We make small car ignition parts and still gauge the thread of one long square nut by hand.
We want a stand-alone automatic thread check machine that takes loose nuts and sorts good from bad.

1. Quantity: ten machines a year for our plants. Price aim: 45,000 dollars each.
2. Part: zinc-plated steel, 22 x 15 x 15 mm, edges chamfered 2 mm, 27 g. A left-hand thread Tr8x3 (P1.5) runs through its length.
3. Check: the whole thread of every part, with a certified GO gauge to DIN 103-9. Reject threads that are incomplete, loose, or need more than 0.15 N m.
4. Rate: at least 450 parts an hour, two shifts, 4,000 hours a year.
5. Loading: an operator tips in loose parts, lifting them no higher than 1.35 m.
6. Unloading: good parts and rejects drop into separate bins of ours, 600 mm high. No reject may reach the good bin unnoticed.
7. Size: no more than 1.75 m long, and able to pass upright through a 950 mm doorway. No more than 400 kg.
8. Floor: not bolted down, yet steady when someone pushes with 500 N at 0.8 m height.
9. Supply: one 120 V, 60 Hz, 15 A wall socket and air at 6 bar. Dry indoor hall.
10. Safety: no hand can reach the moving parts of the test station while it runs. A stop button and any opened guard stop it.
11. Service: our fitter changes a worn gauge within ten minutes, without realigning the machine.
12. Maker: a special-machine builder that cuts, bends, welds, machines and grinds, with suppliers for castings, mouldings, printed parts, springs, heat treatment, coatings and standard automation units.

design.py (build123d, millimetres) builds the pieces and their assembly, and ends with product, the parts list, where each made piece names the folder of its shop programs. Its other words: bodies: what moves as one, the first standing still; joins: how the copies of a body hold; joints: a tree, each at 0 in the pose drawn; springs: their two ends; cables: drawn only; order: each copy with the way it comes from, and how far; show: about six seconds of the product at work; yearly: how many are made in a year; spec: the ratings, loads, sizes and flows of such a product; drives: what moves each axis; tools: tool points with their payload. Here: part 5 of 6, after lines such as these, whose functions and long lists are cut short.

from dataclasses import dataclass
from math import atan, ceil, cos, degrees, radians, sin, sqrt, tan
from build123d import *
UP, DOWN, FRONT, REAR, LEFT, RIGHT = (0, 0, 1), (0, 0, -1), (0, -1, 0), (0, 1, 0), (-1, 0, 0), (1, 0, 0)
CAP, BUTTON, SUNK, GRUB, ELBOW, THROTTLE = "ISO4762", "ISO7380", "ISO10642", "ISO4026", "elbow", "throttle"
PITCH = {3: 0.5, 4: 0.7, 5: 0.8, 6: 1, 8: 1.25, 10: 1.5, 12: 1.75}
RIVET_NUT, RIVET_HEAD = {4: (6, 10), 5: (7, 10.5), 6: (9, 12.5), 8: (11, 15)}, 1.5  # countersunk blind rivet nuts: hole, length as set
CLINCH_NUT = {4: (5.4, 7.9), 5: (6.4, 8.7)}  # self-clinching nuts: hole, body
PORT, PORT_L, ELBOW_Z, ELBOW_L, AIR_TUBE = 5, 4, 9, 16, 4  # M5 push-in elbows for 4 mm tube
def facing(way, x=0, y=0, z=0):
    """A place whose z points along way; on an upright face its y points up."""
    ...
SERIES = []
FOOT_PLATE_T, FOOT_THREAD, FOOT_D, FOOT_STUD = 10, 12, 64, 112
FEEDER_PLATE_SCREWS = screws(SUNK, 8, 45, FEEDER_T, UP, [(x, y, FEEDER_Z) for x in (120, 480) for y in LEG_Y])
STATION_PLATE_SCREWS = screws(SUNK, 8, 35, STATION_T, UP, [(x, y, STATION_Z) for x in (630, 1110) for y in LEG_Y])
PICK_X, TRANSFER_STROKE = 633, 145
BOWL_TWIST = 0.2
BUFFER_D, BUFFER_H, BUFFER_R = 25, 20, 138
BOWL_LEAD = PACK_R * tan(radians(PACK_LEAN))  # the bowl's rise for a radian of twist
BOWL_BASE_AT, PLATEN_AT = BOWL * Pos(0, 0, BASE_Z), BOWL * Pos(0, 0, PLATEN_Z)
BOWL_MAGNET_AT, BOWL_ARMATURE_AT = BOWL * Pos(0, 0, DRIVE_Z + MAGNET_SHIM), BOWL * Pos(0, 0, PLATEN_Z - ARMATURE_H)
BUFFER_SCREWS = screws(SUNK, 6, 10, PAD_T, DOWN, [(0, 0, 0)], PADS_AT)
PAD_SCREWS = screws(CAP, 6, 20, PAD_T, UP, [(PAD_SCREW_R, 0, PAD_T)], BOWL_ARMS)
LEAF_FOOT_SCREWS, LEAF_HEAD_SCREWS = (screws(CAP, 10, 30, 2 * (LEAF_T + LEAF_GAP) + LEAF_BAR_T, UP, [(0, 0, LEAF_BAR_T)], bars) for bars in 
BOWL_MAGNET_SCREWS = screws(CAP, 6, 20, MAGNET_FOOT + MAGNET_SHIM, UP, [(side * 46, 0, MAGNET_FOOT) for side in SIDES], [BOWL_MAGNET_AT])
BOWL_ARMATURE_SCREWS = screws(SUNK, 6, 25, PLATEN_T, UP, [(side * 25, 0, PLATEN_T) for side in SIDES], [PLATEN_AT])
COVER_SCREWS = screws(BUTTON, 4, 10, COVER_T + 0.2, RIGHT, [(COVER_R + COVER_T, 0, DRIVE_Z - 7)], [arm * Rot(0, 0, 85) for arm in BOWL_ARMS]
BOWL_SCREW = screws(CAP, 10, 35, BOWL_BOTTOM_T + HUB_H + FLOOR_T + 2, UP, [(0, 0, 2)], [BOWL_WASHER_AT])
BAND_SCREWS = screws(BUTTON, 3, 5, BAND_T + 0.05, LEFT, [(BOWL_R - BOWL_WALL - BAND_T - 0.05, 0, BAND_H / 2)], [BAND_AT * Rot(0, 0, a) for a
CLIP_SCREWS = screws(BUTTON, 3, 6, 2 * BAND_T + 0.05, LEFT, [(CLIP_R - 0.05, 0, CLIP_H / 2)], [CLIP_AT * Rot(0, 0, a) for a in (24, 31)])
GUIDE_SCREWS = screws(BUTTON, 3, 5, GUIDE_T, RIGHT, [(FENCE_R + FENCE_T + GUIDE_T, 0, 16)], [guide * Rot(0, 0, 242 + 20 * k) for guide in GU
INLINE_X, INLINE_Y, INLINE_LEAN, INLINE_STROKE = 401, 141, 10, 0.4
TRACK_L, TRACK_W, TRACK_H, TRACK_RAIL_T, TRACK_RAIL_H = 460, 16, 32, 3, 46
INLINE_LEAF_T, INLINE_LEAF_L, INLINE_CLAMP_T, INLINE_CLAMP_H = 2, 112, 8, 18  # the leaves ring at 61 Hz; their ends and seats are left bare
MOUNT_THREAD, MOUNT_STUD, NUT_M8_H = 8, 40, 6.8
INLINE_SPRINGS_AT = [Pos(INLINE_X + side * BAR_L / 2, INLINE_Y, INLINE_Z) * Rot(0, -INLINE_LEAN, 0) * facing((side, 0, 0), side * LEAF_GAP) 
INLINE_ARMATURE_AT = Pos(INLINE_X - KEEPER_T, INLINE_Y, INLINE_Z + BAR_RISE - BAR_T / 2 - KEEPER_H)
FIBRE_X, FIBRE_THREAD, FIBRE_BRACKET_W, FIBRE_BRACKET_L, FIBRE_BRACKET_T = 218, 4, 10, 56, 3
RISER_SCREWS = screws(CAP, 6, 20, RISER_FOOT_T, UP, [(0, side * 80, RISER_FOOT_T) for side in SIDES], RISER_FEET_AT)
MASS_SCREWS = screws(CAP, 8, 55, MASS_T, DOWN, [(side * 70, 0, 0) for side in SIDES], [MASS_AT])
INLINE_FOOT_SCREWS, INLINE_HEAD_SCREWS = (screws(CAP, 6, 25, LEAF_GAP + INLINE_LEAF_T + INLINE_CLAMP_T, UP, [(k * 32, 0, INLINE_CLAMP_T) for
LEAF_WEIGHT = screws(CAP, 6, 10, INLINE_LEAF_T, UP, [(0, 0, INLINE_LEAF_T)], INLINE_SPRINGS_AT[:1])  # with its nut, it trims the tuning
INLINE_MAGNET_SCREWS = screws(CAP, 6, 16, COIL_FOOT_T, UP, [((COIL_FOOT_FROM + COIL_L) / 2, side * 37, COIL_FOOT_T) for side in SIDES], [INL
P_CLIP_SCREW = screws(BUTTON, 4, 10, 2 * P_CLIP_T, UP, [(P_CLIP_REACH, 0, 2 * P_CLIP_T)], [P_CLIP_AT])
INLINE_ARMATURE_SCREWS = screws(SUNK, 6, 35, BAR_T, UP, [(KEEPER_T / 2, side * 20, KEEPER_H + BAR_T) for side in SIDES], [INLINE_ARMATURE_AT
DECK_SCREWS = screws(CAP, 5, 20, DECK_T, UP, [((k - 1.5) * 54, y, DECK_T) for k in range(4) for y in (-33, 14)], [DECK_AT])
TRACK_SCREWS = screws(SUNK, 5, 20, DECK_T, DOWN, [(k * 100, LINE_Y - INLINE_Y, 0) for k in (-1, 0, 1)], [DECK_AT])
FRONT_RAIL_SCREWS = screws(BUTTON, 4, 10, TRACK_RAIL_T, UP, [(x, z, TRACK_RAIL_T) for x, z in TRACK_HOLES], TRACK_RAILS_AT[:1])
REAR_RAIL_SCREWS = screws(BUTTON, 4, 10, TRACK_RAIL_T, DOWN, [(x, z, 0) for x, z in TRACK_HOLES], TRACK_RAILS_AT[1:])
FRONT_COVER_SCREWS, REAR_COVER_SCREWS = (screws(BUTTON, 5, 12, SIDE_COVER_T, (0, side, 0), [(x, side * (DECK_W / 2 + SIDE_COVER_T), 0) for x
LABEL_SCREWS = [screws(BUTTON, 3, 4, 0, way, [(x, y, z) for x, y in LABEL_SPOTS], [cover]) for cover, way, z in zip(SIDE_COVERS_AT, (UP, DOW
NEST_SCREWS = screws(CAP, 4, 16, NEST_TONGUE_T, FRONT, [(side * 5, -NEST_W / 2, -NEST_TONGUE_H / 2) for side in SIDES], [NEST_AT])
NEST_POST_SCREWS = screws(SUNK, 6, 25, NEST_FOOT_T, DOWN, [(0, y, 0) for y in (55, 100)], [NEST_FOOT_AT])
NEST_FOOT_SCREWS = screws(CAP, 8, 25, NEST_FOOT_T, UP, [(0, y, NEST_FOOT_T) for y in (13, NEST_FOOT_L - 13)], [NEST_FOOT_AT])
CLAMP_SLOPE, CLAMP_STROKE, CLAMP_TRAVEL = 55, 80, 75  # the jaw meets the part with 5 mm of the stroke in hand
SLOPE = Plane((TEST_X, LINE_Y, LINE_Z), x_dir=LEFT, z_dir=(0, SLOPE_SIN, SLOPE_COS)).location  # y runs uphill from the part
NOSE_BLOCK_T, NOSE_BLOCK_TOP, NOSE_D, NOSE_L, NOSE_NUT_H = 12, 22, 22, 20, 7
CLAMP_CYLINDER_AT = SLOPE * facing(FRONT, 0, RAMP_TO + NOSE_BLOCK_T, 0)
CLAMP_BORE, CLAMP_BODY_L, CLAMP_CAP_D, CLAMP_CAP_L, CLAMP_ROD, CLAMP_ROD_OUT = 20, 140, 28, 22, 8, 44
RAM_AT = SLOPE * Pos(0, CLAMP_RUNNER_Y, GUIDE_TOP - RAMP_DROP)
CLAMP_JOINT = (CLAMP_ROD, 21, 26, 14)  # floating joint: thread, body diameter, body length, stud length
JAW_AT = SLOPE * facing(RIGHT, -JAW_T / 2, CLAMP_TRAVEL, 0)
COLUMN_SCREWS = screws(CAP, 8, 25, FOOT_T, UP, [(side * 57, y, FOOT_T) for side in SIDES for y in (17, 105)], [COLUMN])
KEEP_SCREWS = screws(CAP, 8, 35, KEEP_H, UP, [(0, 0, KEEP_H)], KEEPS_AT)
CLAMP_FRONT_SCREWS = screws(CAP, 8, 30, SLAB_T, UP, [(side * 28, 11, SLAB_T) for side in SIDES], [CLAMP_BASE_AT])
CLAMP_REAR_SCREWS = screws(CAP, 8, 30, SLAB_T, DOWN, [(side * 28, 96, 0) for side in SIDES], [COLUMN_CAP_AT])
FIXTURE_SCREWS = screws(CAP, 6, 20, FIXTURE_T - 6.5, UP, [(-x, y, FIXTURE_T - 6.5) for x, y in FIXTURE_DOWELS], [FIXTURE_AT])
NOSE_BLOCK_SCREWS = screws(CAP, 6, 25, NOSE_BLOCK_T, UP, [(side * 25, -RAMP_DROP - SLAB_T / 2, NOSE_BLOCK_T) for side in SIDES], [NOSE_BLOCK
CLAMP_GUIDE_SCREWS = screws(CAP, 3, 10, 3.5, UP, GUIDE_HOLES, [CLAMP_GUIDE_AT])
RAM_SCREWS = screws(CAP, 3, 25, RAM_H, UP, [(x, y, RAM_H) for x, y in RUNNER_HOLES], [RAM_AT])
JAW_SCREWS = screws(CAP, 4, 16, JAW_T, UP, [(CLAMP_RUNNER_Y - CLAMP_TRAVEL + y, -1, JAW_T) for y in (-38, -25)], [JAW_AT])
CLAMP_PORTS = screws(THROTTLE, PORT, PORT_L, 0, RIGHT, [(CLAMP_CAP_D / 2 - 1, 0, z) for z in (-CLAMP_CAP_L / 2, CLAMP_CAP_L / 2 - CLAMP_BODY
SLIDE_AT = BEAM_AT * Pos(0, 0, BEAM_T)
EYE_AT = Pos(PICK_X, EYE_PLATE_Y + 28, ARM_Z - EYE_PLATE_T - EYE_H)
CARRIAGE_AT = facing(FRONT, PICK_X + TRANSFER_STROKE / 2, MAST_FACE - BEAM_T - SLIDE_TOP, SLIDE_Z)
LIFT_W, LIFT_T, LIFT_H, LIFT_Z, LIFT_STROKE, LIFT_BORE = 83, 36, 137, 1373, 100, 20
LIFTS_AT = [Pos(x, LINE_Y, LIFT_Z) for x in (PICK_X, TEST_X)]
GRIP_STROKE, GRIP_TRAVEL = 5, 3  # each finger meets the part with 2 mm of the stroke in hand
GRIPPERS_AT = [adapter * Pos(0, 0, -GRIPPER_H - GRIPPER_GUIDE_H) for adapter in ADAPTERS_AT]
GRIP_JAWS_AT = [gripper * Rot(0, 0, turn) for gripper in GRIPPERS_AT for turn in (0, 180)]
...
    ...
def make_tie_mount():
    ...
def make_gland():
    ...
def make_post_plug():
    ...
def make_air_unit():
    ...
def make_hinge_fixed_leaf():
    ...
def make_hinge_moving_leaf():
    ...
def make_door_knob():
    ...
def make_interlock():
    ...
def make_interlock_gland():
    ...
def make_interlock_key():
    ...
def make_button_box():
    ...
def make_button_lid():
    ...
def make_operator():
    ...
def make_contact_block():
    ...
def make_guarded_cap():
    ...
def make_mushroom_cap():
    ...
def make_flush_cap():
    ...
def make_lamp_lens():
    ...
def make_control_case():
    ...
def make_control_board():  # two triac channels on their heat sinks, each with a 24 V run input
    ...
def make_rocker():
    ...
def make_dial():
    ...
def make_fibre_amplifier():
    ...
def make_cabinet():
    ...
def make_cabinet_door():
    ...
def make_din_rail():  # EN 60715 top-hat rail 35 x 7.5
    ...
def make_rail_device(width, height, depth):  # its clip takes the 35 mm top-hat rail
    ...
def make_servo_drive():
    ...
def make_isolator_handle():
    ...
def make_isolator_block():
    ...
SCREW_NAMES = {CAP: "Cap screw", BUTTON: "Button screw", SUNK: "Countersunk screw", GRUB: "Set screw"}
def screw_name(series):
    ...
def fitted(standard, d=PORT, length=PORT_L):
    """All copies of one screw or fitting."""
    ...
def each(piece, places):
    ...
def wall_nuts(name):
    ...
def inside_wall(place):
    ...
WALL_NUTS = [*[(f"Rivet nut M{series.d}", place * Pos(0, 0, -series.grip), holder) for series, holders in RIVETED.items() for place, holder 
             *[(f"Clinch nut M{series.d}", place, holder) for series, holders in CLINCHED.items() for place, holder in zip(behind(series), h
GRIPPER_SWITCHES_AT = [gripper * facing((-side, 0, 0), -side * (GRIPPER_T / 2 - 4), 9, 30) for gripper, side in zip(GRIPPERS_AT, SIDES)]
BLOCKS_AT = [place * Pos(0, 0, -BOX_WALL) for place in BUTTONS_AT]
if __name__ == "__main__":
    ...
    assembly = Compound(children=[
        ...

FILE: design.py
        *each(make_nut(REJECT_SENSOR_D, 18, 6), [REJECT_SENSOR_AT, REJECT_SENSOR_AT * facing(DOWN, 0, 0, -CHUTE_T)]),  # Sensor nut
        *each(make_curtain_bail(), OUTLETS),  # Curtain bail
        *each(make_curtain(), CURTAINS_AT),  # Curtain
        LOCK_POST_AT * make_lock_post(),  # Lock post-1
        HINGE_POST_AT * make_hinge_post(),  # Hinge post-1
        HUNG_POST_AT * make_hung_post(),  # Hung post-1
        REAR_POST_AT * make_rear_post(),  # Rear post-1
        *each(make_post_plug(), [Pos(x, y, GUARD_TOP - PLUG_T) for x in POST_X for y in POST_Y]),  # Post plug
        *each(make_post_foot(), POST_FEET_AT),  # Post foot
        POST_ARM_AT * make_post_arm(),  # Post arm-1
        POST_FLANGE_AT * make_post_flange(),  # Post flange-1
        FRONT_PANE_AT * make_front_pane(),  # Front pane-1
        LEFT_PANE_AT * make_left_pane(),  # Left pane-1
        RIGHT_PANE_AT * make_right_pane(),  # Right pane-1
        REAR_PANE_AT * make_rear_pane(),  # Rear pane-1
        TOP_PANE_AT * make_top_pane(),  # Top pane-1
        SIDE_PANE_AT * make_side_pane(),  # Side pane-1
        *each(make_guard_block(), GUARD_BLOCKS_AT + TOP_BLOCKS_AT),  # Guard block
        *each(make_tie_mount(), TIE_MOUNTS_AT),  # Tie mount
        *each(make_ring(6.4, PANE_WASHER_D, PANE_WASHER_T), PANE_WASHERS_AT),  # Washer M6
        DOOR_AT * make_door(),  # Door-1
        HINGE_STRIP_AT * make_hinge_strip(),  # Hinge strip-1
        HINGE_AT * make_hinge_fixed_leaf(),  # Hinge fixed leaf-1
        HINGE_AT * make_hinge_moving_leaf(),  # Hinge moving leaf-1
        KNOB_AT * make_door_knob(),  # Door knob-1
        LOCK_PLATE_AT * make_interlock_plate(),  # Interlock plate-1
        LOCK_AT * make_interlock(),  # Interlock-1
        LOCK_AT * Pos(LOCK_W / 2, 0, 0) * make_interlock_gland(),  # Interlock gland-1
        KEY_AT * make_interlock_key(),  # Interlock key-1
        *each(make_box_bracket(), BRACKETS_AT),  # Box bracket
        BOX_AT * make_button_box(),  # Button box-1
        BOX_AT * make_button_lid(),  # Button lid-1
        BUTTONS_AT[0] * make_operator(),  # Reset collar-1
        BUTTONS_AT[0] * make_guarded_cap(),  # Reset cap-1
        BLOCKS_AT[0] * make_contact_block(),  # Reset contacts-1
        BUTTONS_AT[1] * make_operator(),  # Stop collar-1
        BUTTONS_AT[1] * make_mushroom_cap(),  # Stop cap-1
        BLOCKS_AT[1] * make_contact_block(),  # Stop contacts-1
        BUTTONS_AT[2] * make_operator(),  # Start collar-1
        BUTTONS_AT[2] * make_flush_cap(),  # Start cap-1
        BLOCKS_AT[2] * make_contact_block(),  # Start contacts-1
        BUTTONS_AT[3] * make_operator(),  # Lamp collar-1
        BUTTONS_AT[3] * make_lamp_lens(),  # Lamp cap-1
        BLOCKS_AT[3] * make_contact_block(),  # Lamp contacts-1
        CONTROL_AT * make_control_case(),  # Feeder control-1
        CONTROL_AT * make_control_board(),  # Feeder control board-1

        *each(make_rocker(), [CONTROL_AT * Pos(x, y, CONTROL_H) for x, y in ROCKERS]),  # Feeder rocker
        *each(make_dial(), [CONTROL_AT * Pos(x, y, CONTROL_H) for x, y in DIALS]),  # Feeder dial
        AMPLIFIER_AT * make_fibre_amplifier(),  # Fibre amplifier-1
        *each(make_cabinet_strap(), STRAPS_AT),  # Cabinet strap
        CABINET_AT * make_cabinet(),  # Cabinet-1
        CABINET_AT * make_cabinet_door(),  # Cabinet door-1
        PANEL_AT * make_mounting_panel(),  # Mounting panel-1
        *each(make_din_rail(), DIN_RAILS_AT),  # Top-hat rail
        LEAKAGE_AT * make_rail_device(36, 85, 70),  # Earth leakage breaker-1
        *each(make_rail_device(18, 85, 70), BREAKERS_AT),  # Breaker
        CONTACTOR_AT * make_rail_device(45, 80, 85),  # Contactor-1
        SAFETY_RELAY_AT * make_rail_device(22.5, 100, 110),  # Safety relay-1
        SUPPLY_AT * make_rail_device(40, 125, 113),  # Power supply-1
        PLC_AT * make_rail_device(180, 90, 85),  # Controller-1
        TERMINALS_AT * make_rail_device(150, 55, 55),  # Terminals-1
        AMP_AT * make_servo_drive(),  # Servo drive-1
        ISOLATOR_AT * make_isolator_handle(),  # Isolator handle-1
        ISOLATOR_AT * Pos(0, 0, -CABINET_WALL) * make_isolator_block(),  # Isolator block-1
        *each(make_gland(), GLANDS_AT),  # Gland
        *each(make_nut(GLAND_D, 22, 5), [inside_wall(place) for place in GLANDS_AT]),  # Gland nut
        AIR_UNIT_AT * make_air_unit(),  # Air unit-1
        *each(make_rivet_nut(4), wall_nuts("Rivet nut M4")),  # Rivet nut M4
        *each(make_rivet_nut(5), wall_nuts("Rivet nut M5")),  # Rivet nut M5
        *each(make_rivet_nut(6), wall_nuts("Rivet nut M6")),  # Rivet nut M6
        *each(make_rivet_nut(8), wall_nuts("Rivet nut M8")),  # Rivet nut M8
        *each(make_clinch_nut(4), wall_nuts("Clinch nut M4")),  # Clinch nut M4
        *each(make_clinch_nut(5), wall_nuts("Clinch nut M5")),  # Clinch nut M5
        *fitted(CAP, 3, 6),  # Cap screw M3x6
        *fitted(CAP, 3, 10),  # Cap screw M3x10
        *fitted(CAP, 3, 12),  # Cap screw M3x12
        *fitted(CAP, 3, 25),  # Cap screw M3x25
        *fitted(CAP, 4, 6),  # Cap screw M4x6
        *fitted(CAP, 4, 8),  # Cap screw M4x8
        *fitted(CAP, 4, 12),  # Cap screw M4x12
        *fitted(CAP, 4, 16),  # Cap screw M4x16
        *fitted(CAP, 4, 25),  # Cap screw M4x25
        *fitted(CAP, 4, 30),  # Cap screw M4x30
        *fitted(CAP, 4, 35),  # Cap screw M4x35
        *fitted(CAP, 4, 45),  # Cap screw M4x45
        *fitted(CAP, 5, 12),  # Cap screw M5x12
        *fitted(CAP, 5, 14),  # Cap screw M5x14
        *fitted(CAP, 5, 16),  # Cap screw M5x16
        *fitted(CAP, 5, 20),  # Cap screw M5x20
        *fitted(CAP, 5, 25),  # Cap screw M5x25
        *fitted(CAP, 5, 40),  # Cap screw M5x40
        *fitted(CAP, 5, 60),  # Cap screw M5x60
        *fitted(CAP, 6, 10),  # Cap screw M6x10
        *fitted(CAP, 6, 16),  # Cap screw M6x16
        *fitted(CAP, 6, 20),  # Cap screw M6x20
        *fitted(CAP, 6, 25),  # Cap screw M6x25
        *fitted(CAP, 6, 50),  # Cap screw M6x50
        *fitted(CAP, 8, 10),  # Cap screw M8x10
        *fitted(CAP, 8, 25),  # Cap screw M8x25
        *fitted(CAP, 8, 30),  # Cap screw M8x30
        *fitted(CAP, 8, 35),  # Cap screw M8x35
        *fitted(CAP, 8, 55),  # Cap screw M8x55
        *fitted(CAP, 10, 30),  # Cap screw M10x30
        *fitted(CAP, 10, 35),  # Cap screw M10x35
        *fitted(BUTTON, 3, 4),  # Button screw M3x4
        *fitted(BUTTON, 3, 5),  # Button screw M3x5
        *fitted(BUTTON, 3, 6),  # Button screw M3x6
        *fitted(BUTTON, 4, 6),  # Button screw M4x6
        *fitted(BUTTON, 4, 8),  # Button screw M4x8
        *fitted(BUTTON, 4, 10),  # Button screw M4x10
        *fitted(BUTTON, 4, 12),  # Button screw M4x12
        *fitted(BUTTON, 4, 20),  # Button screw M4x20
        *fitted(BUTTON, 5, 8),  # Button screw M5x8
        *fitted(BUTTON, 5, 10),  # Button screw M5x10
        *fitted(BUTTON, 5, 12),  # Button screw M5x12
        *fitted(BUTTON, 5, 16),  # Button screw M5x16
        *fitted(BUTTON, 6, 16),  # Button screw M6x16
        *fitted(BUTTON, 6, 20),  # Button screw M6x20
        *fitted(SUNK, 5, 20),  # Countersunk screw M5x20
        *fitted(SUNK, 6, 10),  # Countersunk screw M6x10
        *fitted(SUNK, 6, 25),  # Countersunk screw M6x25
        *fitted(SUNK, 6, 35),  # Countersunk screw M6x35
        *fitted(SUNK, 8, 25),  # Countersunk screw M8x25
        *fitted(SUNK, 8, 35),  # Countersunk screw M8x35
        *fitted(SUNK, 8, 45),  # Countersunk screw M8x45
        *fitted(GRUB, 4, 5),  # Set screw M4x5
        *fitted(ELBOW),  # Push-in elbow
        *fitted(THROTTLE),  # Flow control
    ])


# ================================================================ Product
def copies(name, first=1, last=None):
    return [f"{name}-{k}" for k in range(first, (last or first) + 1)]


def named(*series, copy=None):
    """The names of the screws of these series, or of those on one copy."""
    names = []
    for one in series:
        before = sum(len(other.places) for other in SERIES[:SERIES.index(one)] if screw_name(other) == screw_name(one))
        count = len(one.copies[0])
        start, count = (before, len(one.places)) if copy is None else (before + copy * count, count)
        names += copies(screw_name(one), start + 1, start + count)
    return names


def nuts_in(*holders):
    """The rivet and clinch nuts of these pieces: name, place and holder."""
    kinds = [kind for kind, _, _ in WALL_NUTS]
    return [(f"{kind}-{kinds[:k + 1].count(kind)}", place, holder) for k, (kind, place, holder) in enumerate(WALL_NUTS) if holder in holders]


def point(place, x=0, y=0, z=0):
    return [round(v, 3) for v in (place * Pos(x, y, z)).position]


def along(place, way=UP):
    return [round(v, 6) for v in (place * Pos(*way)).position - place.position]


def thread(male, d, start, end, pitch=None):
    return {"male": male, "d": d, "pitch": pitch or PITCH[d], "from": list(start), "to": list(end)}


def sockets(at, *series, copy=None):
    return [thread(False, one.d, point(place, z=-one.grip), point(place, z=-one.length - 0.5)) for one in series for place in seats(one, at, copy)]


STEEL, ALU, STAINLESS, TOOL_STEEL = "mild steel S235", "aluminium 6061-T6", "stainless steel 304", "tool steel O1"
CREAM, GREY, BLACK = "#d5d2c0 paint", "#8b8d86 paint", "#16181a paint"
BLACKENED, BRIGHT, ZINC = "blackened steel", "stainless steel", "zinc steel"
MADE = {
    (STEEL, CREAM): ["Leg", "Air leg", "Front rail", "Rear rail", "Low front rail", "Low rear rail", "Cross rail", "Brace", "Foot plate", "Nest foot", "Column foot", "Column tube", "Column web", "Column cross",
                     "Column cap", "Keeper block", "Clamp base", "Clamp post", "Clamp gusset", "Clamp ramp", "Mast foot", "Mast", "Mast cap", "Slide beam", "Sensor arm", "Arm shelf", "Valve plate", "Stand foot",
                     "Stand wall", "Short rib", "Tall rib", "Stand shelf", "Chute tab", "Gauge hood", "Guard block", "Lock post", "Hinge post", "Hung post", "Rear post",
                     "Post foot", "Post arm", "Post flange", "Cabinet strap"],
    (STEEL, GREY): ["Bowl base", "Spring block", "Bowl platen", "Riser foot", "Riser leg", "Riser top", "Counter mass", "Mass plate", "Inline base", "Nest post"],
    (STEEL, BLACK): ["Box bracket"],
    (STEEL, BLACKENED): ["Bowl spring bar", "Inline spring bar", "Nose block", "Clamp ram", "Stop block"],
    (STEEL, ZINC): ["Bowl pad", "Sensor plate", "Interlock plate"],
    (STEEL, "ground steel"): ["Station plate"],
    ("steel DC01", GREY): ["Bowl cover", "Cover seam"],
    ("steel DC01", BLACKENED): ["Bowl spring spacer", "Inline spring spacer"],
    ("galvanised steel DX51D", ZINC): ["Mounting panel"],
    ("spring steel", "steel"): ["Bowl spring"],
    ("spring steel", "#b9b79c paint"): ["Inline spring"],
    ("alloy steel 42CrMo4", "steel"): ["Spindle", "Inner spacer", "Outer spacer"],
    (TOOL_STEEL, "steel"): ["End nest", "Finger"],
    (TOOL_STEEL, BLACKENED): ["Fixture", "Clamp jaw"],
    (STAINLESS, BLACK): ["Bowl bottom", "Bowl hub", "Bowl floor", "Bowl wall", "Bowl spiral", "Bowl wiper", "Bowl selector", "Exit track", "Bowl ledge", "Ledge kerb", "Bowl fence", "Ledge apron"],
    (STAINLESS, CREAM): ["Main chute", "Branch chute", "Upper chute", "Gate plate"],
    (STAINLESS, BRIGHT): ["Bowl deflector", "Rim band", "Band clip", "Height pin", "Ledge edging", "Guide rail", "Track floor", "Track rail", "Fibre bracket", "Motor visor", "Flap", "Flap hub", "Curtain bail"],
    (ALU, CREAM): ["Feeder plate"],
    (ALU, BLACK): ["Side cover"],
    (ALU, "aluminium"): ["Inline top bar", "Inline deck", "Carriage plate", "Air block", "Gripper adapter", "Saddle", "Spindle housing", "Bearing cap", "Feed block", "Feed lug", "Hinge strip"],
    ("PC", "clear"): ["Front pane", "Left pane", "Right pane", "Rear pane", "Top pane", "Side pane", "Door"],
    ("acrylic", "clear"): ["Chute lid"],
    ("rubber NBR", "black rubber"): ["Curtain"],
}
pieces = {name: {"folder": name.lower().replace(" ", "_"), "material": material, "finish": finish} for (material, finish), names in MADE.items() for name in names}
for name in ("Main chute", "Branch chute", "Upper chute"):
    pieces[name]["inside"] = BRIGHT


def bought(unit, material, finish, grams, threads=None, **more):
    return {"bought": unit, "material": material, "finish": finish, "grams": grams, **({"threads": threads} if threads else {}), **more}


BOWL_COIL, INLINE_COIL = "feeder magnet with armature, 120 V 60 Hz 1.5 A", "feeder magnet with armature, 120 V 60 Hz 0.5 A"
CLAMP_UNIT, FEED_UNIT = "round air cylinder 20 x 80, magnetic piston, 188 N at 6 bar", "low-friction round air cylinder 10 x 50, 47 N at 6 bar"
GUIDE_UNIT, SLIDE_UNIT = "profile rail and carriage miniature 12, long, cut to 125, 3.72 kN", "guided rodless air cylinder 20 x 145 with end shock absorbers, 188 N at 6 bar"
LIFT_UNIT, GRIPPER_UNIT = "guided air cylinder 20 x 100, magnetic piston, 188 N at 6 bar", "parallel gripper air actuator size 20, 10 mm stroke, two opposed pistons kept in step by a rocker, 40 N a jaw at 6 bar"
SERVO_UNIT, ROTARY_UNIT = "AC servo motor 100 W 120 V, 40 mm flange, 0.32 N m, 17-bit encoder", "rack-and-pinion air rotary actuator, 20 mm bore, 1.5 N m, stroke screws, shaft with a flat"
ENCODER_UNIT, HINGE_UNIT = "magnetic linear encoder 5 V, 0.001 mm, with adhesive scale", "piano hinge 40 x 1.2, cut to 350, steel"
LOCK_UNIT, BOX_UNIT = "tongue interlock switch 24 V, 2 NC, with key and gland", "steel push-button enclosure, four 30.5 mm holes"
SWITCH_UNIT, CONTROL_UNIT = "reed switch 24 V with band clip, for a 20 mm cylinder", "two-channel feeder control 120 V 2 x 3 A, fused, with a 24 V run input on each channel and four cord grips"
CABINET_UNIT, ISOLATOR_UNIT = "steel wall enclosure 610 x 915 x 150 with hinged door and its earthing strap", "rotary isolator switch 120 V 16 A, 2 poles"
ISLAND_UNIT = "valve island, seven 5/2 solenoid valves 24 V 1 W, three of them with double pilot-operated check blocks, each with a release screw that vents both sides, with precision regulator"
pieces |= {screw_name(s): {"bought": f"{s.standard} M{s.d}x{s.length}", "finish": BLACKENED} for s in SERIES if s.standard in SCREW_NAMES}
pieces |= {
    "Push-in elbow": bought("miniature one-touch elbow fitting M5 for 4 mm tube, 10 bar", "pbt", "#c9c9c2 plastic", 4, [thread(True, PORT, (0, 0, 0), (0, 0, -PORT_L))]),
    "Flow control": bought("meter-out flow control elbow M5, 4 mm tube, swivelling, 10 bar", "pbt", "#c9c9c2 plastic", 7, [thread(True, PORT, (0, 0, 0), (0, 0, -PORT_L))]),
    "Nut M12": {"bought": "ISO4032 M12"}, "Nut M8": {"bought": "ISO4032 M8"}, "Nut M6": {"bought": "ISO4032 M6", "finish": BLACKENED}, "Nut M5": {"bought": "ISO4032 M5", "finish": "steel"}, "Nut M4": {"bought": "ISO4032 M4"}, "Thin nut M8": {"bought": "ISO4035 M8"},
    "Spindle nut": {"bought": "ISO4035 M8x1"}, "Sensor nut": {"bought": "ISO4035 M12x1"}, "Washer M10": {"bought": "ISO7089 M10"},
    "Dowel": {"bought": "ISO2338 5x20"}, "Foot dowel": {"bought": "ISO2338 8x28"}, "Housing dowel": {"bought": "ISO2338 4x12"}, "Gland": {"bought": "GLAND M16", "finish": "grey plastic"},
    "Bearing inner ring": {"bought": "BEARING 608"}, "Bearing outer ring": {"bought": "BEARING 608"},
    **{f"Rivet nut M{d}": bought(f"countersunk blind rivet nut M{d}, sheet 1.5-4, steel", ZINC, ZINC, round(0.08 * d ** 2, 1), [thread(False, d, (0, 0, d - length), (0, 0, -length))], set=True)
       for d, (_, length) in RIVET_NUT.items()},
    **{f"Clinch nut M{d}": {"bought": f"CLINCH M{d}", "material": "hardened stainless steel A286", "finish": BRIGHT} for d in CLINCH_NUT},  # the kind made for stainless sheet
    "Cable bush": bought("push-in cable bush for an 11 mm hole, 30 long", "pa6", "black plastic", 2),
    "Cord clip": bought("nylon P-clip 6 mm, 10 wide, M4, black", "pa6", "black plastic", 0.65, flexible=True),
    "Tie mount": bought("self-adhesive cable tie mount 13 x 13", "abs", "white plastic", 0.4),
    "Washer M6": bought("bonded washer, steel on EPDM, 6.4 x 14 x 2", "steel", BLACKENED, 1.1),
    "Magnet shim": bought("slotted stainless shim 50 x 50 x 2, from a set of 0.05 to 3", "stainless steel", BRIGHT, 34),
    "Shim ring": bought("shim ring 8 x 11.5 x 1", "steel", "steel", 0.4),
    "Gland nut": bought("gland lock nut M16 x 1.5", "pa6", "grey plastic", 2, [thread(False, GLAND_D, (0, 0, 0), (0, 0, 5), 1.5)]),
    "Nose nut": bought("cylinder nose nut M22 x 1.5", ZINC, ZINC, 22, [thread(False, NOSE_D, (0, 0, 0), (0, 0, NOSE_NUT_H), 1.5)]),
    "Levelling foot": bought("steel swivel levelling foot M12, base 64, 900 kg", ZINC, "brass", 340, [thread(True, FOOT_THREAD, (0, 0, 29), (0, 0, FOOT_STUD))]),
    "Post plug": bought("ribbed tube plug 25 x 25", "LDPE", "#d5d2c0 plastic", 4),
    "Bowl buffer": bought("bonded feeder foot 25 x 20, male and female M6, 310 N", "rubber NR", "black rubber", 28, [thread(True, 6, (0, 0, BUFFER_H), (0, 0, BUFFER_H + 18)), thread(False, 6, (0, 0, 0), (0, 0, 6))]),
    "Inline mount": bought("rubber levelling mount 25 x 20 M8, studs 12 and 40 mm", "rubber NR", ZINC, 45, [thread(True, 8, (0, 0, 0), (0, 0, 12)), thread(True, 8, (0, 0, -BUFFER_H), (0, 0, -BUFFER_H - MOUNT_STUD))]),
    "Bowl magnet": bought(BOWL_COIL, "steel", "#3a2f2a paint", 3600),
    "Bowl armature": bought(BOWL_COIL, "steel", "steel", 820, sockets(BOWL_ARMATURE_AT, BOWL_ARMATURE_SCREWS)),
    "Inline magnet": bought(INLINE_COIL, "steel", "#3a2f2a paint", 1500),
    "Inline armature": bought(INLINE_COIL, "steel", "steel", 460, sockets(INLINE_ARMATURE_AT, INLINE_ARMATURE_SCREWS)),
    "Cover plug": bought("slotted snap-in hole plug 32", "pa6", "chrome", 8),
    "Fibre head": bought("through-beam optical fibre head M4", "brass", "nickel", 3, [thread(True, FIBRE_THREAD, (0, 0, 0), (0, 0, -FIBRE_BRACKET_T - TRACK_RAIL_T))]),
    "Ignition nut": bought("ignition nut, Tr8x3 (P1.5) left hand", "steel", ZINC, 27, prop=True),
    "Clamp cylinder": bought(CLAMP_UNIT, "stainless steel", "aluminium", 170, [thread(True, NOSE_D, (0, 0, 0), (0, 0, NOSE_L), 1.5), *sockets(CLAMP_CYLINDER_AT, CLAMP_PORTS)]),
    "Clamp rod": bought(CLAMP_UNIT, "stainless steel", "chrome", 75, [thread(True, CLAMP_ROD, (0, 0, CLAMP_ROD_OUT - 20), (0, 0, CLAMP_ROD_OUT))]),
    **{f"{name} floating joint": bought(f"floating joint M{d}, 0.5 mm off centre and 5 degrees", "steel", "nickel", grams, [thread(True, d, (0, 0, 0), (0, 0, -stud)), thread(False, d, (0, 0, length), (0, 0, length / 2))])
       for name, (d, _, length, stud), grams in (("Clamp", CLAMP_JOINT, 55), ("Feed", FEED_JOINT, 11))},
    "Switch band": bought(SWITCH_UNIT, "stainless steel", BRIGHT, 2.7, flexible=True),
    "Band switch": bought(SWITCH_UNIT, "pbt", "black plastic", 4),
    "Sensor hub": bought("passive sensor distribution box, ten M8 sockets with two signals each, 24 V 2 A", "pbt", "#34373a plastic", 90),
    "Reed switch": bought("reed switch 24 V, clip-in for a 4 mm groove", "pbt", "#55585a plastic", 1),
    "Guide": bought(GUIDE_UNIT, "bearing steel", "ground steel", 81),
    "Runner": bought(GUIDE_UNIT, "bearing steel", "ground steel", 54, sockets(FEED_RUNNER_AT, SADDLE_SCREWS)),
    "Part sensor": bought("diffuse photoelectric sensor 24 V 25 mA", "pbt", "#e3e5e6 plastic", 40, sockets(EYE_AT, EYE_SCREWS)),
    "Reject sensor": bought("photoelectric sensor M12 x 1 with background suppression, 24 V 20 mA, 1 ms, cut-off set to 58 mm", "stainless steel", "nickel", 25,
                            [thread(True, REJECT_SENSOR_D, (0, 0, -REJECT_SENSOR_IN), (0, 0, 25), 1)]),
    "Valve island": bought(ISLAND_UNIT, "aluminium", "#c9c9c2 paint", 750),
    "Check block": bought(ISLAND_UNIT, "aluminium", "aluminium", 22),
    "Transfer slide": bought(SLIDE_UNIT, "aluminium", "#8d9298 paint", 2100, sockets(SLIDE_AT, *SLIDE_PORTS)),
    "Transfer table": bought(SLIDE_UNIT, "aluminium", "aluminium", 620, sockets(SLIDE_AT, CARRIAGE_SCREWS)),
    "Lift body": bought(LIFT_UNIT, "aluminium", "aluminium", 780, sockets(LIFTS_AT[0], LIFT_PORTS, copy=0)),
    "Lift rods": bought(LIFT_UNIT, "steel", "chrome", 470, sockets(LIFTS_AT[0], ADAPTER_SCREWS, copy=0)),
    "Gripper body": bought(GRIPPER_UNIT, "aluminium", "aluminium", 195, sockets(GRIPPERS_AT[0], GRIPPER_SCREWS, GRIPPER_PORTS, copy=0)),
    "Gripper jaw": bought(GRIPPER_UNIT, "stainless steel", "steel", 16, sockets(GRIP_JAWS_AT[0], FINGER_SCREWS, copy=0)),
    "Coupling": bought("bellows coupling 19 x 26, clamp hubs 6 and 8, 1.5 N m", "aluminium", "aluminium", 16),
    "Servo stator": bought(SERVO_UNIT, "aluminium", "black paint", 400),
    "Servo rotor": bought(SERVO_UNIT, "steel", "steel", 130),
    "Collet chuck": bought("floating ER8 collet holder, 0.5 mm radial float, with clamp nut and 4 mm collet, straight shank 6", "hardened steel", "ground steel", 75),
    "Thread gauge": bought("GO thread plug gauge Tr8x3 (P1.5) left hand to DIN 103-9, 60 HRC, flanks ground and lapped, 24 long on a 4 mm shank, with certificate", "hardened steel", "ground steel", 11),
    "Feed cylinder": bought(FEED_UNIT, "stainless steel", "aluminium", 42, [thread(True, FEED_NOSE, (0, 0, 0), (0, 0, FEED_BLOCK_T), 1.25), *sockets(FEED_CYLINDER_AT, FEED_PORTS)]),
    "Feed rod": bought(FEED_UNIT, "stainless steel", "chrome", 12, [thread(True, FEED_ROD, (0, 0, FEED_ROD_OUT + FEED_STROKE - 12), (0, 0, FEED_ROD_OUT + FEED_STROKE))]),
    "Stop bolt": bought("stop bolt M4 x 30, hexagon head with a bonded urethane pad, 90 Shore A", "steel", BLACKENED, 4,
                        [thread(True, STOP_BOLT, (0, 0, STOP_PAD_T + STOP_HEAD_H), (0, 0, STOP_PAD_T + STOP_HEAD_H + STOP_BOLT_L))]),
    "Encoder scale": bought(ENCODER_UNIT, "steel", "black plastic", 6),
    "Encoder head": bought(ENCODER_UNIT, "zinc", "nickel", 18, sockets(READER_AT, READER_SCREWS)),
    "Gate actuator": bought(ROTARY_UNIT, "aluminium", "aluminium", 560, sockets(ROTARY_AT, ROTARY_SCREWS, ROTARY_PORTS)),
    "Gate shaft": bought(ROTARY_UNIT, "steel", "steel", 55),
    "Hinge fixed leaf": bought(HINGE_UNIT, ZINC, ZINC, 100),
    "Hinge moving leaf": bought(HINGE_UNIT, ZINC, ZINC, 82),
    "Door knob": bought("mushroom knob 36, M6 insert", "bakelite", "black plastic", 25, sockets(KNOB_AT, KNOB_SCREW)),
    "Interlock": bought(LOCK_UNIT, "pbt", "#c8282e plastic", 110),
    "Interlock gland": bought(LOCK_UNIT, "pa6", "grey plastic", 12),

    "Interlock key": bought(LOCK_UNIT, "stainless steel", BRIGHT, 25, sockets(KEY_AT, KEY_SCREWS)),
    "Button box": bought(BOX_UNIT, "steel", CREAM, 840),
    "Button lid": bought(BOX_UNIT, "steel", CREAM, 280),
    "Feeder control": bought(CONTROL_UNIT, "aluminium", "#989ea4 paint", 420),
    "Feeder control board": bought(CONTROL_UNIT, "FR4", "green plastic", 260),
    "Feeder rocker": bought(CONTROL_UNIT, "pa6", "#a02424 plastic", 8),
    "Feeder dial": bought(CONTROL_UNIT, "abs", "black plastic", 18),
    "Fibre amplifier": bought("optical fibre amplifier 24 V 40 mA on its bracket", "pbt", "#66708c plastic", 60),
    "Cabinet": bought(CABINET_UNIT, "steel", CREAM, 12600, sockets(CABINET_AT, PANEL_SCREWS)),
    "Cabinet door": bought(CABINET_UNIT, "steel", CREAM, 5700),
    "Top-hat rail": bought("top-hat rail 35 x 7.5, cut to 480", ZINC, ZINC, 170),
    "Earth leakage breaker": bought("residual current circuit breaker 120 V 16 A 30 mA, 2 poles, with rail clip", "pa6", "white plastic", 200),
    "Breaker": bought("circuit breaker 120 V 6 A, with rail clip", "pa6", "white plastic", 110),
    "Contactor": bought("contactor 9 A, coil 24 V 3 W, with rail clip", "pa6", "grey plastic", 330),
    "Safety relay": bought("two-channel safety relay 24 V 2 W, with rail clip", "pa6", "yellow plastic", 200),
    "Power supply": bought("power supply 120 V to 24 V 5 A, with rail clip", "aluminium", "aluminium", 600),
    "Controller": bought("compact programmable controller 24 V, 24 inputs, 16 outputs, counter and analogue inputs, with rail clip", "pc", "#3b4046 plastic", 650),
    "Terminals": bought("row of 20 double-deck terminal blocks 20 A and 4 earth terminals, with rail clips", "pa6", "grey plastic", 400),
    "Servo drive": bought("servo drive 120 V 100 W with torque monitor and safe torque off", "aluminium", "#3b4046 plastic", 800),
    "Isolator handle": bought(ISOLATOR_UNIT, "pa6", "#b9bcbe plastic", 35, [thread(True, 22, (0, 0, 0), (0, 0, -12), 1.5)]),
    "Isolator block": bought(ISOLATOR_UNIT, "pa6", "grey plastic", 110, [thread(False, 22, (0, 0, 0), (0, 0, CABINET_WALL - 12), 1.5)]),
    "Earth lug": bought("crimp ring terminal M5 for the earth wire", "copper", "tin", 2),
    "Lock washer": bought("serrated lock washer DIN 6798 A 5.3", "spring steel", ZINC, 0.5),
    "Air unit": bought("filter-regulator 1/4 NPT with lockable soft-start and dump valve 24 V and pressure switch", "aluminium", "#34373a paint", 650),
}
BUTTONS = {"Reset": ("guarded push button 30 mm, lit 24 V, 1 NO", "#d9d6cc", 20), "Stop": ("emergency stop button 30 mm, 42 mm head, pull release, 2 NC", "#e0302c", 15),
           "Start": ("flush push button 30 mm, 24 V, 1 NO", "#2e7058", 5), "Lamp": ("LED pilot lamp 30 mm, 24 V 20 mA", "#701018", 10)}
for name, (unit, colour, grams) in BUTTONS.items():
    pieces[f"{name} collar"] = bought(unit, "zinc", "aluminium", 70, [thread(True, 30, (0, 0, 0), (0, 0, -14), 1.5)])
    pieces[f"{name} cap"] = bought(unit, "pc", f"{colour} plastic", grams)
    pieces[f"{name} contacts"] = bought(unit, "pa6", "black plastic", 45, [thread(False, 30, (0, 0, 0), (0, 0, BOX_WALL - 14), 1.5)])
pieces["Stop block"]["threads"] = [thread(False, STOP_BOLT, (-STOP_W / 2, -STOP_DROP, STOP_RISE), (STOP_W / 2, -STOP_DROP, STOP_RISE))]
pieces["Spindle"]["threads"] = [thread(True, BEARING_BORE, (0, 0, STACK_L + 0.5), (0, 0, STACK_L + SPINDLE_THREAD_L), 1)]

bodies = {
    "frame": [],
    "bowl": ["Bowl platen-1", "Bowl armature-1", "Bowl bottom-1", "Bowl hub-1", "Bowl floor-1", "Bowl wall-1", "Bowl spiral-1", "Bowl wiper-1", "Bowl selector-1", "Exit track-1", "Bowl deflector-1", "Rim band-1",
             "Band clip-1", "Height pin-1", "Bowl ledge-1", "Ledge kerb-1", "Bowl fence-1", "Ledge apron-1", "Ledge edging-1", *copies("Guide rail", 1, 2), "Washer M10-1", "Dowel-3",
             *copies("Spring block", 4, 6), *copies("Bowl spring bar", 4, 6), *copies("Bowl spring spacer", 7, 12), *copies("Bowl spring", 1, 6)[::2],
             *named(LEAF_HEAD_SCREWS, BOWL_ARMATURE_SCREWS, BOWL_SCREW, BAND_SCREWS, CLIP_SCREWS, GUIDE_SCREWS)],
    "track": ["Inline top bar-1", "Inline armature-1", "Inline deck-1", "Track floor-1", *copies("Track rail", 1, 2), *copies("Side cover", 1, 2), *copies("Cover plug", 1, 2), *copies("Fibre head", 1, 2),
              *copies("Fibre bracket", 1, 2), *copies("Inline spring bar", 3, 4), *copies("Inline spring spacer", 3, 4),
              *named(INLINE_HEAD_SCREWS, INLINE_ARMATURE_SCREWS, DECK_SCREWS, TRACK_SCREWS, FRONT_RAIL_SCREWS, REAR_RAIL_SCREWS, FRONT_COVER_SCREWS, REAR_COVER_SCREWS, *LABEL_SCREWS)],
    "carriage": ["Transfer table-1", "Carriage plate-1", "Air block-1", *copies("Lift body", 1, 2), *copies("Reed switch", 3, 6), *named(CARRIAGE_SCREWS, LIFT_SCREWS, TEE_SCREWS, LIFT_PORTS, TEE_INLETS, *TEE_OUTLETS)],
    **{f"lift {k + 1}": [f"Lift rods-{k + 1}", f"Gripper adapter-{k + 1}", f"Gripper body-{k + 1}", f"Reed switch-{k + 7}", *named(ADAPTER_SCREWS, GRIPPER_SCREWS, GRIPPER_PORTS, copy=k)] for k in range(2)},
    **{f"jaw {k + 1}": [f"Gripper jaw-{k + 1}", f"Finger-{k + 1}", *named(FINGER_SCREWS, copy=k)] for k in range(4)},
    "clamp": ["Clamp rod-1", "Runner-1", "Clamp ram-1", "Clamp floating joint-1", "Thin nut M8-1", "Clamp jaw-1", *named(RAM_SCREWS, JAW_SCREWS)],
    "gauge head": ["Runner-2", "Saddle-1", "Spindle housing-1", "Bearing cap-1", *copies("Bearing outer ring", 1, 2), "Outer spacer-1", "Servo stator-1", "Motor visor-1", "Feed rod-1", "Feed lug-1", "Nut M4-1", "Encoder head-1",
                   "Feed floating joint-1", *copies("Housing dowel", 1, 2), *named(SADDLE_SCREWS, HOUSING_SCREWS, END_CAP_SCREWS, MOTOR_SCREWS, LUG_SCREWS, READER_SCREWS, VISOR_SCREWS)],
    "spindle": ["Spindle-1", *copies("Bearing inner ring", 1, 2), "Inner spacer-1", "Shim ring-1", "Spindle nut-1", "Coupling-1", "Servo rotor-1", "Collet chuck-1", "Thread gauge-1", *named(CHUCK_SCREWS)],
    "flap": ["Gate shaft-1", "Flap hub-1", "Flap-1", *named(FLAP_SCREW)],
    "door": ["Door-1", "Hinge moving leaf-1", "Door knob-1", "Interlock key-1", *copies("Nut M4", 2, 5), *named(HINGE_DOOR_SCREWS, KNOB_SCREW, KEY_SCREWS)],
}


def joined(how, host, *guests):
    return [[guest, host, how] for guest in guests]


# Medium-strength threadlocker goes on every screw and nut of the two feeders, on the spindle nut and on the set screws.
joins = [
    # MIG fillet welds
    *joined("weld", "Leg-1", "Front rail-1", "Low front rail-1", "Cross rail-1", "Cross rail-2", "Brace-2", "Foot plate-1"),
    *joined("weld", "Leg-2", "Rear rail-1", "Low rear rail-1", "Cross rail-1", "Cross rail-2", "Brace-4", "Foot plate-2"),
    *joined("weld", "Leg-3", "Front rail-1", "Low front rail-1", "Cross rail-3", "Cross rail-4", "Brace-1", "Foot plate-3"),
    *joined("weld", "Air leg-1", "Rear rail-1", "Low rear rail-1", "Cross rail-3", "Cross rail-4", "Brace-3", "Foot plate-4"),
    *joined("weld", "Front rail-1", "Brace-1", "Brace-2"), *joined("weld", "Rear rail-1", "Brace-3", "Brace-4"),
    *joined("weld", "Bowl base-1", *copies("Spring block", 1, 3)), *joined("weld", "Bowl platen-1", *copies("Spring block", 4, 6)),
    *joined("weld", "Riser leg-1", "Riser foot-1", "Riser top-1"), *joined("weld", "Riser leg-2", "Riser foot-2", "Riser top-1"),
    *joined("weld", "Column foot-1", "Column tube-1", "Column web-1", "Column cross-1"), *joined("weld", "Column cap-1", "Column tube-1", "Column web-1", "Column cross-1"),
    *joined("weld", "Column web-1", "Column tube-1", "Column cross-1"),
    *joined("weld", "Clamp base-1", "Clamp post-1", "Clamp gusset-1"), *joined("weld", "Clamp ramp-1", "Clamp post-1", "Clamp gusset-1"),
    *joined("weld", "Mast-1", "Mast foot-1", "Mast cap-1", "Slide beam-1", "Sensor arm-1", "Valve plate-1"), *joined("weld", "Sensor arm-1", "Arm shelf-1"),
    *joined("weld", "Stand wall-1", "Stand foot-1", "Short rib-1", "Tall rib-1", "Stand shelf-1", "Chute tab-1", "Guard block-1", "Guard block-2"), *joined("weld", "Stand foot-1", "Short rib-1", "Tall rib-1"),
    *joined("weld", "Lock post-1", "Post foot-1", "Guard block-5"), *joined("weld", "Hinge post-1", "Post foot-2", "Guard block-6"), *joined("weld", "Hung post-1", "Guard block-7"),
    *joined("weld", "Rear post-1", "Post foot-3", "Guard block-3", "Guard block-4", "Guard block-8"),
    *joined("weld", "Post arm-1", "Hung post-1", "Post flange-1"),
    # TIG welds
    *joined("weld", "Bowl bottom-1", "Bowl hub-1", "Bowl floor-1", "Bowl spiral-1"), *joined("weld", "Bowl hub-1", "Bowl floor-1"),
    *joined("weld", "Bowl wall-1", "Bowl bottom-1", "Bowl spiral-1", "Bowl wiper-1", "Exit track-1", "Bowl ledge-1"), *joined("weld", "Bowl selector-1", "Bowl spiral-1", "Exit track-1"),
    *joined("weld", "Exit track-1", "Bowl deflector-1"), *joined("weld", "Bowl ledge-1", "Ledge kerb-1", "Bowl fence-1", "Ledge apron-1", "Ledge edging-1"),
    *joined("weld", "Band clip-1", "Height pin-1"), *joined("weld", "Bowl cover-1", "Cover seam-1"),
    *joined("weld", "Main chute-1", "Branch chute-1", "Upper chute-1"),
    *joined("weld", "Branch chute-1", "Gate plate-1"), *joined("weld", "Flap hub-1", "Flap-1"),
    # Pressed, set, clamped and clipped
    *[[name, f"{holder}-1", "crimp" if name.startswith("Rivet") else "press"] for name, _, holder in nuts_in(*[holder for _, _, holder in WALL_NUTS])],
    *joined("press", "Feeder plate-1", "Cable bush-1"), *joined("press", "Bowl platen-1", "Dowel-3"),
    *joined("press", "Column cap-1", "Dowel-1", "Dowel-2"), *joined("snap", "Side cover-1", "Cover plug-1"), *joined("snap", "Side cover-2", "Cover plug-2"),
    *joined("press", "Station plate-1", *copies("Foot dowel", 1, len(FOOT_DOWELS_AT))), *joined("press", "Saddle-1", *copies("Housing dowel", 1, 2)),
    *[[f"Post plug-{k + 1}", f"{post} post-1", "press"] for k, post in enumerate(("Lock", "Hinge", "Hung", "Rear"))],
    *joined("clamp", "Coupling-1", "Spindle-1", "Servo rotor-1"), *joined("clamp", "Collet chuck-1", "Thread gauge-1"),
    *joined("clamp", "Clamp cylinder-1", "Switch band-1", "Switch band-2"), *joined("clamp", "Transfer slide-1", "Reed switch-1", "Reed switch-2"),
    *joined("clamp", "Lift body-1", "Reed switch-3", "Reed switch-4"), *joined("clamp", "Lift body-2", "Reed switch-5", "Reed switch-6"),
    *joined("clamp", "Gripper body-1", "Reed switch-7"), *joined("clamp", "Gripper body-2", "Reed switch-8"), *joined("clamp", "Gate actuator-1", "Reed switch-9", "Reed switch-10"),
    *joined("snap", "Top-hat rail-1", "Earth leakage breaker-1", "Breaker-1", "Breaker-2", "Contactor-1", "Safety relay-1", "Power supply-1"), *joined("snap", "Top-hat rail-2", "Controller-1", "Terminals-1"),
    *joined("glue", "Lock post-1", "Tie mount-1", "Tie mount-2"), *joined("glue", "Tall rib-1", "Tie mount-3"), *joined("glue", "Stand wall-1", "Tie mount-4", "Encoder scale-1"),
    *joined("rests", "End nest-1", "Ignition nut-1"), *joined("rests", "Fixture-1", "Ignition nut-2"),
]


def joint(name, kind, on, moves, at, axis, span=None, **more):
    return {"name": name, "type": kind, "on": on, "moves": moves, "at": point(at), "axis": list(axis), **({"range": list(span)} if span else {}), **more}


GRIPS = ("grip 1 rear", "grip 1 front", "grip 2 rear", "grip 2 front")
joints = [
    joint("bowl", "hinge", "frame", "bowl", PLATEN_AT, UP, (-BOWL_TWIST, BOWL_TWIST), flexes="Bowl spring-1"),  # all six leaves bend, and lift the bowl 0.19 mm as it twists
    joint("inline", "slide", "frame", "track", INLINE_SPRINGS_AT[0] * Pos(0, 0, INLINE_LEAF_T / 2), along(INLINE_SPRINGS_AT[1]), (-INLINE_STROKE, INLINE_STROKE), flexes="Inline spring-1"),  # an arc on both leaves
    joint("transfer", "slide", "frame", "carriage", CARRIAGE_AT, RIGHT, (0, TRANSFER_STROKE)),
    *[joint(f"lift {k + 1}", "slide", "carriage", f"lift {k + 1}", LIFTS_AT[k], DOWN, (0, LIFT_STROKE)) for k in range(2)],
    *[joint(name, "slide", f"lift {k // 2 + 1}", f"jaw {k + 1}", GRIP_JAWS_AT[k], along(GRIP_JAWS_AT[k], FRONT), (0, GRIP_STROKE)) for k, name in enumerate(GRIPS)],  # a rocker ties each pair
    joint("clamp", "slide", "frame", "clamp", RAM_AT, along(SLOPE, FRONT), (0, CLAMP_TRAVEL)),  # the part ends the travel; with no part it runs the whole stroke
    joint("gauge feed", "slide", "frame", "gauge head", FEED_RUNNER_AT, LEFT, (0, FEED_STROKE)),
    joint("gauge turn", "hinge", "gauge head", "spindle", HEAD, RIGHT),
    joint("gate", "hinge", "frame", "flap", ROTARY_AT, along(CHUTE, DOWN), (0, GATE_SWING)),
    joint("door", "hinge", "frame", "door", HINGE_AT, DOWN, (0, DOOR_SWING), holds_by="hand"),  # when it is shut, the interlock's key holds it
]


def drive(name, fixed, moving, rated, peak, speed, brake=False):
    return {"joint": name, "by": [fixed, moving], "rated": rated, "peak": peak, "speed": speed, "brake": brake}


# Air drives: peak is the piston's force at 6 bar, on the rod's side for the lifts and the gauge feed; rated is 70% of it. The check blocks hold lifts and clamp when the air is dumped.
# The feeders' figures are their magnets' pull, which the leaning leaves turn into the bowl's torque, and their speeds the peaks of a 60 Hz swing, not a steady run
BOWL_PULL = (350, 525)
drives = [
    drive("bowl", "Bowl magnet-1", "Bowl armature-1", *[int(pull * BOWL_LEAD / 1000) for pull in BOWL_PULL], 75), drive("inline", "Inline magnet-1", "Inline armature-1", 100, 150, 150),
    drive("transfer", "Transfer slide-1", "Transfer table-1", 130, 188, 400),
    *[drive(f"lift {k}", f"Lift body-{k}", f"Lift rods-{k}", 98, 141, 400, brake=True) for k in (1, 2)],
    *[drive(name, f"Gripper body-{k // 2 + 1}", f"Gripper jaw-{k + 1}", 28, 40, 60) for k, name in enumerate(GRIPS)],  # a piston for each jaw; one valve works both grippers
    drive("clamp", "Clamp cylinder-1", "Clamp rod-1", 130, 188, 300, brake=True), drive("gauge feed", "Feed cylinder-1", "Feed rod-1", 28, 40, 200),
    drive("gauge turn", "Servo stator-1", "Servo rotor-1", 0.32, 0.95, 3600), drive("gate", "Gate actuator-1", "Gate shaft-1", 1, 1.5, 180),
]


def put(way, travel, *names):
    return {"put": list(names), "from": list(way), "travel": travel}


def one_by_one(way, travel, *names):
    return [put(way, travel, name) for name in names]


def steer(name, *moves):
    """A step with several straight moves, each a way and a length, from its place outward."""
    return {"put": [name], "path": [[round(v * length, 3) for v in way] for way, length in moves]}


def drive_in(*series, copy=None):
    """Steps that run these screws in, each along its own axis."""
    steps = []
    for one in series:
        for k in range(len(one.copies)) if copy is None else [copy]:
            step = put(along(one.copies[k][0]), one.length + 2, *named(one, copy=k))
            if steps and (steps[-1]["from"], steps[-1]["travel"]) == (step["from"], step["travel"]):
                steps[-1]["put"] += step["put"]
            else:
                steps.append(step)
    return steps


def group(name, way, travel, first, *steps):
    """Built aside on the copies first, then brought in as one."""
    return [{"group": name, "steps": [{"put": first.split(", ")}, *steps]}, put(way, travel, f"@{name}")]


def set_nuts(*holders):
    ways = {}
    for name, place, _ in nuts_in(*holders):
        ways.setdefault(tuple(along(place)), []).append(name)
    return [put(way, 18, *names) for way, names in ways.items()]


def clamp_leaves(series, k, *stack):
    """A stack of spacers, leaves and a bar, laid on from the screws' side and drawn tight."""
    return [*one_by_one(along(series.copies[k][0]), 20, *stack), *drive_in(series, copy=k)]


UPHILL, OFF_RAMP, OFF_CHUTE = along(SLOPE, REAR), along(SLOPE), along(CHUTE)
order = [
    # Table
    {"put": ["Front rail-1"]}, put(LEFT, 60, "Leg-1"), put(RIGHT, 60, "Leg-3"), put(FRONT, 60, "Low front rail-1", "Brace-1", "Brace-2"), put(REAR, 60, *copies("Cross rail", 1, 4)),
    put(REAR, 60, "Leg-2", "Air leg-1"), put(REAR, 60, "Rear rail-1", "Low rear rail-1"), put(REAR, 60, "Brace-3", "Brace-4"), put(DOWN, 20, *copies("Foot plate", 1, 4)),
    *[step for k in range(1, 5) for step in group(f"foot {k}", DOWN, 40, f"Levelling foot-{k}", put(UP, 45, f"Nut M12-{k}"))],
    *set_nuts("Front rail", "Rear rail", "Low rear rail", "Air leg"), put(UP, 40, "Feeder plate-1"), put(UP, 35, "Cable bush-1"), put(UP, 40, "Station plate-1"), *drive_in(FEEDER_PLATE_SCREWS, STATION_PLATE_SCREWS),
    put(UP, 30, *copies("Foot dowel", 1, len(FOOT_DOWELS_AT))), *[step for k, place in enumerate(TABLE_BONDS_AT) for step in one_by_one(along(place), 10, f"Lock washer-{k + 3}", f"Earth lug-{k + 3}")], *drive_in(TABLE_BOND_SCREWS),
    # Front column and fixture
    *group("column", UP, 40, "Column foot-1", *one_by_one(UP, 40, "Column tube-1", "Column web-1", "Column cross-1", "Column cap-1")),
    *drive_in(COLUMN_SCREWS), put(UP, 30, "Keeper block-1", "Keeper block-2"), *drive_in(KEEP_SCREWS),
    put(UP, 20, "Dowel-1", "Dowel-2"), put(UP, 20, "Fixture-1"), *drive_in(FIXTURE_SCREWS), put(UP, 20, "Ignition nut-2"),
    # Stand and gauge unit
    *group("stand", UP, 40, "Stand foot-1", put(UP, 40, "Stand wall-1"), put(FRONT, 40, "Short rib-1", "Tall rib-1"), put(UP, 40, "Stand shelf-1"), put(LEFT, 20, "Chute tab-1"),
           put(REAR, 20, *copies("Guard block", 1, 2))), *drive_in(STAND_SCREWS),
    put(REAR, 20, "Guide-2", "Encoder scale-1"), *drive_in(FEED_GUIDE_SCREWS), put(RIGHT, 120, "Runner-2"),
    put(REAR, 20, "Stop block-1"), *drive_in(STOP_SCREWS), put(LEFT, STOP_BOLT_L, "Stop bolt-1"), put(RIGHT, 15, "Nut M4-6"),
    *group("saddle", REAR, 30, "Saddle-1", put(REAR, 15, *copies("Housing dowel", 1, 2)), put(FRONT, 20, "Encoder head-1"), *drive_in(READER_SCREWS)), *drive_in(SADDLE_SCREWS),
    *group("gauge spindle", REAR, 60, "Spindle housing-1",
           *group("cartridge", LEFT, 80, "Spindle-1", put(RIGHT, 80, "Bearing inner ring-1", "Bearing outer ring-1"), *one_by_one(RIGHT, 70, "Inner spacer-1", "Outer spacer-1"),
                  put(RIGHT, 50, "Bearing inner ring-2", "Bearing outer ring-2"), *one_by_one(RIGHT, 40, "Shim ring-1", "Spindle nut-1")),
           put(LEFT, 40, "Bearing cap-1"), *drive_in(END_CAP_SCREWS), *group("servo", RIGHT, 50, "Servo stator-1, Servo rotor-1", put(LEFT, 20, "Coupling-1")), *drive_in(MOTOR_SCREWS),
           put(LEFT, 30, "Collet chuck-1"), *drive_in(CHUCK_SCREWS), put(LEFT, 20, "Thread gauge-1"), put(UP, 60, "Motor visor-1"), *drive_in(VISOR_SCREWS)),
    *drive_in(HOUSING_SCREWS),
    *group("gauge feed", REAR, 60, "Feed cylinder-1, Feed rod-1", put(RIGHT, 90, "Feed block-1"), *one_by_one(RIGHT, 20, "Nut M4-1", "Feed floating joint-1", "Feed lug-1"), *drive_in(FEED_PORTS)), *drive_in(FEED_BLOCK_SCREWS, LUG_SCREWS),
    put(UP, 130, "Gauge hood-1"), *drive_in(HOOD_SCREWS),
    # End nest, rear column and transfer
    *group("nest post", UP, 30, "Nest post-1", put(DOWN, 20, "Nest foot-1"), *drive_in(NEST_POST_SCREWS)), *drive_in(NEST_FOOT_SCREWS), put(FRONT, 45, "End nest-1"), *drive_in(NEST_SCREWS), put(UP, 20, "Ignition nut-1"),
    *group("mast", UP, 40, "Mast foot-1", *one_by_one(UP, 30, "Mast-1", "Mast cap-1"), put(FRONT, 30, "Slide beam-1", "Sensor arm-1"), put(UP, 20, "Arm shelf-1"), put(REAR, 20, "Valve plate-1")), *drive_in(MAST_SCREWS),
    *group("part sensor", DOWN, 20, "Sensor plate-1", put(DOWN, 20, "Part sensor-1"), *drive_in(EYE_SCREWS)), *drive_in(EYE_PLATE_SCREWS), put(REAR, 30, "Valve island-1", *copies("Check block", 1, 3)), *drive_in(ISLAND_SCREWS),
    put(FRONT, 30, "Sensor hub-1"), *drive_in(SENSOR_HUB_SCREWS),
    put(FRONT, 50, "Transfer slide-1", "Transfer table-1"), *drive_in(SLIDE_SCREWS, BEAM_END_SCREWS, *SLIDE_PORTS), put(UP, 10, *copies("Reed switch", 1, 2)),
    put(FRONT, 30, "Carriage plate-1"), *drive_in(CARRIAGE_SCREWS), put(FRONT, 30, "Air block-1"), *drive_in(TEE_SCREWS, TEE_INLETS, *TEE_OUTLETS),
    *[step for k in range(2) for step in (
        put(FRONT, 45, f"Lift body-{k + 1}", f"Lift rods-{k + 1}"), *drive_in(LIFT_SCREWS, LIFT_PORTS, copy=k), put(FRONT, 10, *copies("Reed switch", 2 * k + 3, 2 * k + 4)),
        *group(f"gripper {k + 1}", DOWN, 20, f"Gripper body-{k + 1}, Gripper jaw-{2 * k + 1}, Gripper jaw-{2 * k + 2}", put(UP, 20, f"Gripper adapter-{k + 1}"), *drive_in(GRIPPER_SCREWS, GRIPPER_PORTS, copy=k),
               put(along(GRIPPER_SWITCHES_AT[k]), 10, f"Reed switch-{k + 7}"), put(REAR, 20, f"Finger-{2 * k + 1}"), put(FRONT, 20, f"Finger-{2 * k + 2}"), *drive_in(FINGER_SCREWS, copy=2 * k), *drive_in(FINGER_SCREWS, copy=2 * k + 1)),
        *drive_in(ADAPTER_SCREWS, copy=k))],
    # Clamp
    *group("clamp unit", FRONT, 200, "Clamp base-1", *one_by_one(UP, 30, "Clamp post-1", "Clamp gusset-1"), put(OFF_RAMP, 30, "Clamp ramp-1"),
           put(OFF_RAMP, 20, "Guide-1"), *drive_in(CLAMP_GUIDE_SCREWS), put(UPHILL, 90, "Runner-1"),
           *group("ram", OFF_RAMP, 30, "Clamp ram-1", put(UPHILL, 20, "Clamp floating joint-1"), put(along(JAW_AT), 20, "Clamp jaw-1"), *drive_in(JAW_SCREWS)),
           put(UPHILL, 20, "Nose block-1"), *drive_in(NOSE_BLOCK_SCREWS, RAM_SCREWS)),
    *drive_in(CLAMP_FRONT_SCREWS), *[steer(name, (DOWN, 35), (way, 80)) for name, way in zip(named(CLAMP_REAR_SCREWS), (LEFT, RIGHT))],
    # Inline feeder
    *group("riser", UP, 30, "Riser top-1", put(DOWN, 30, "Riser leg-1", "Riser leg-2"), put(DOWN, 20, "Riser foot-1", "Riser foot-2")), *drive_in(RISER_SCREWS),
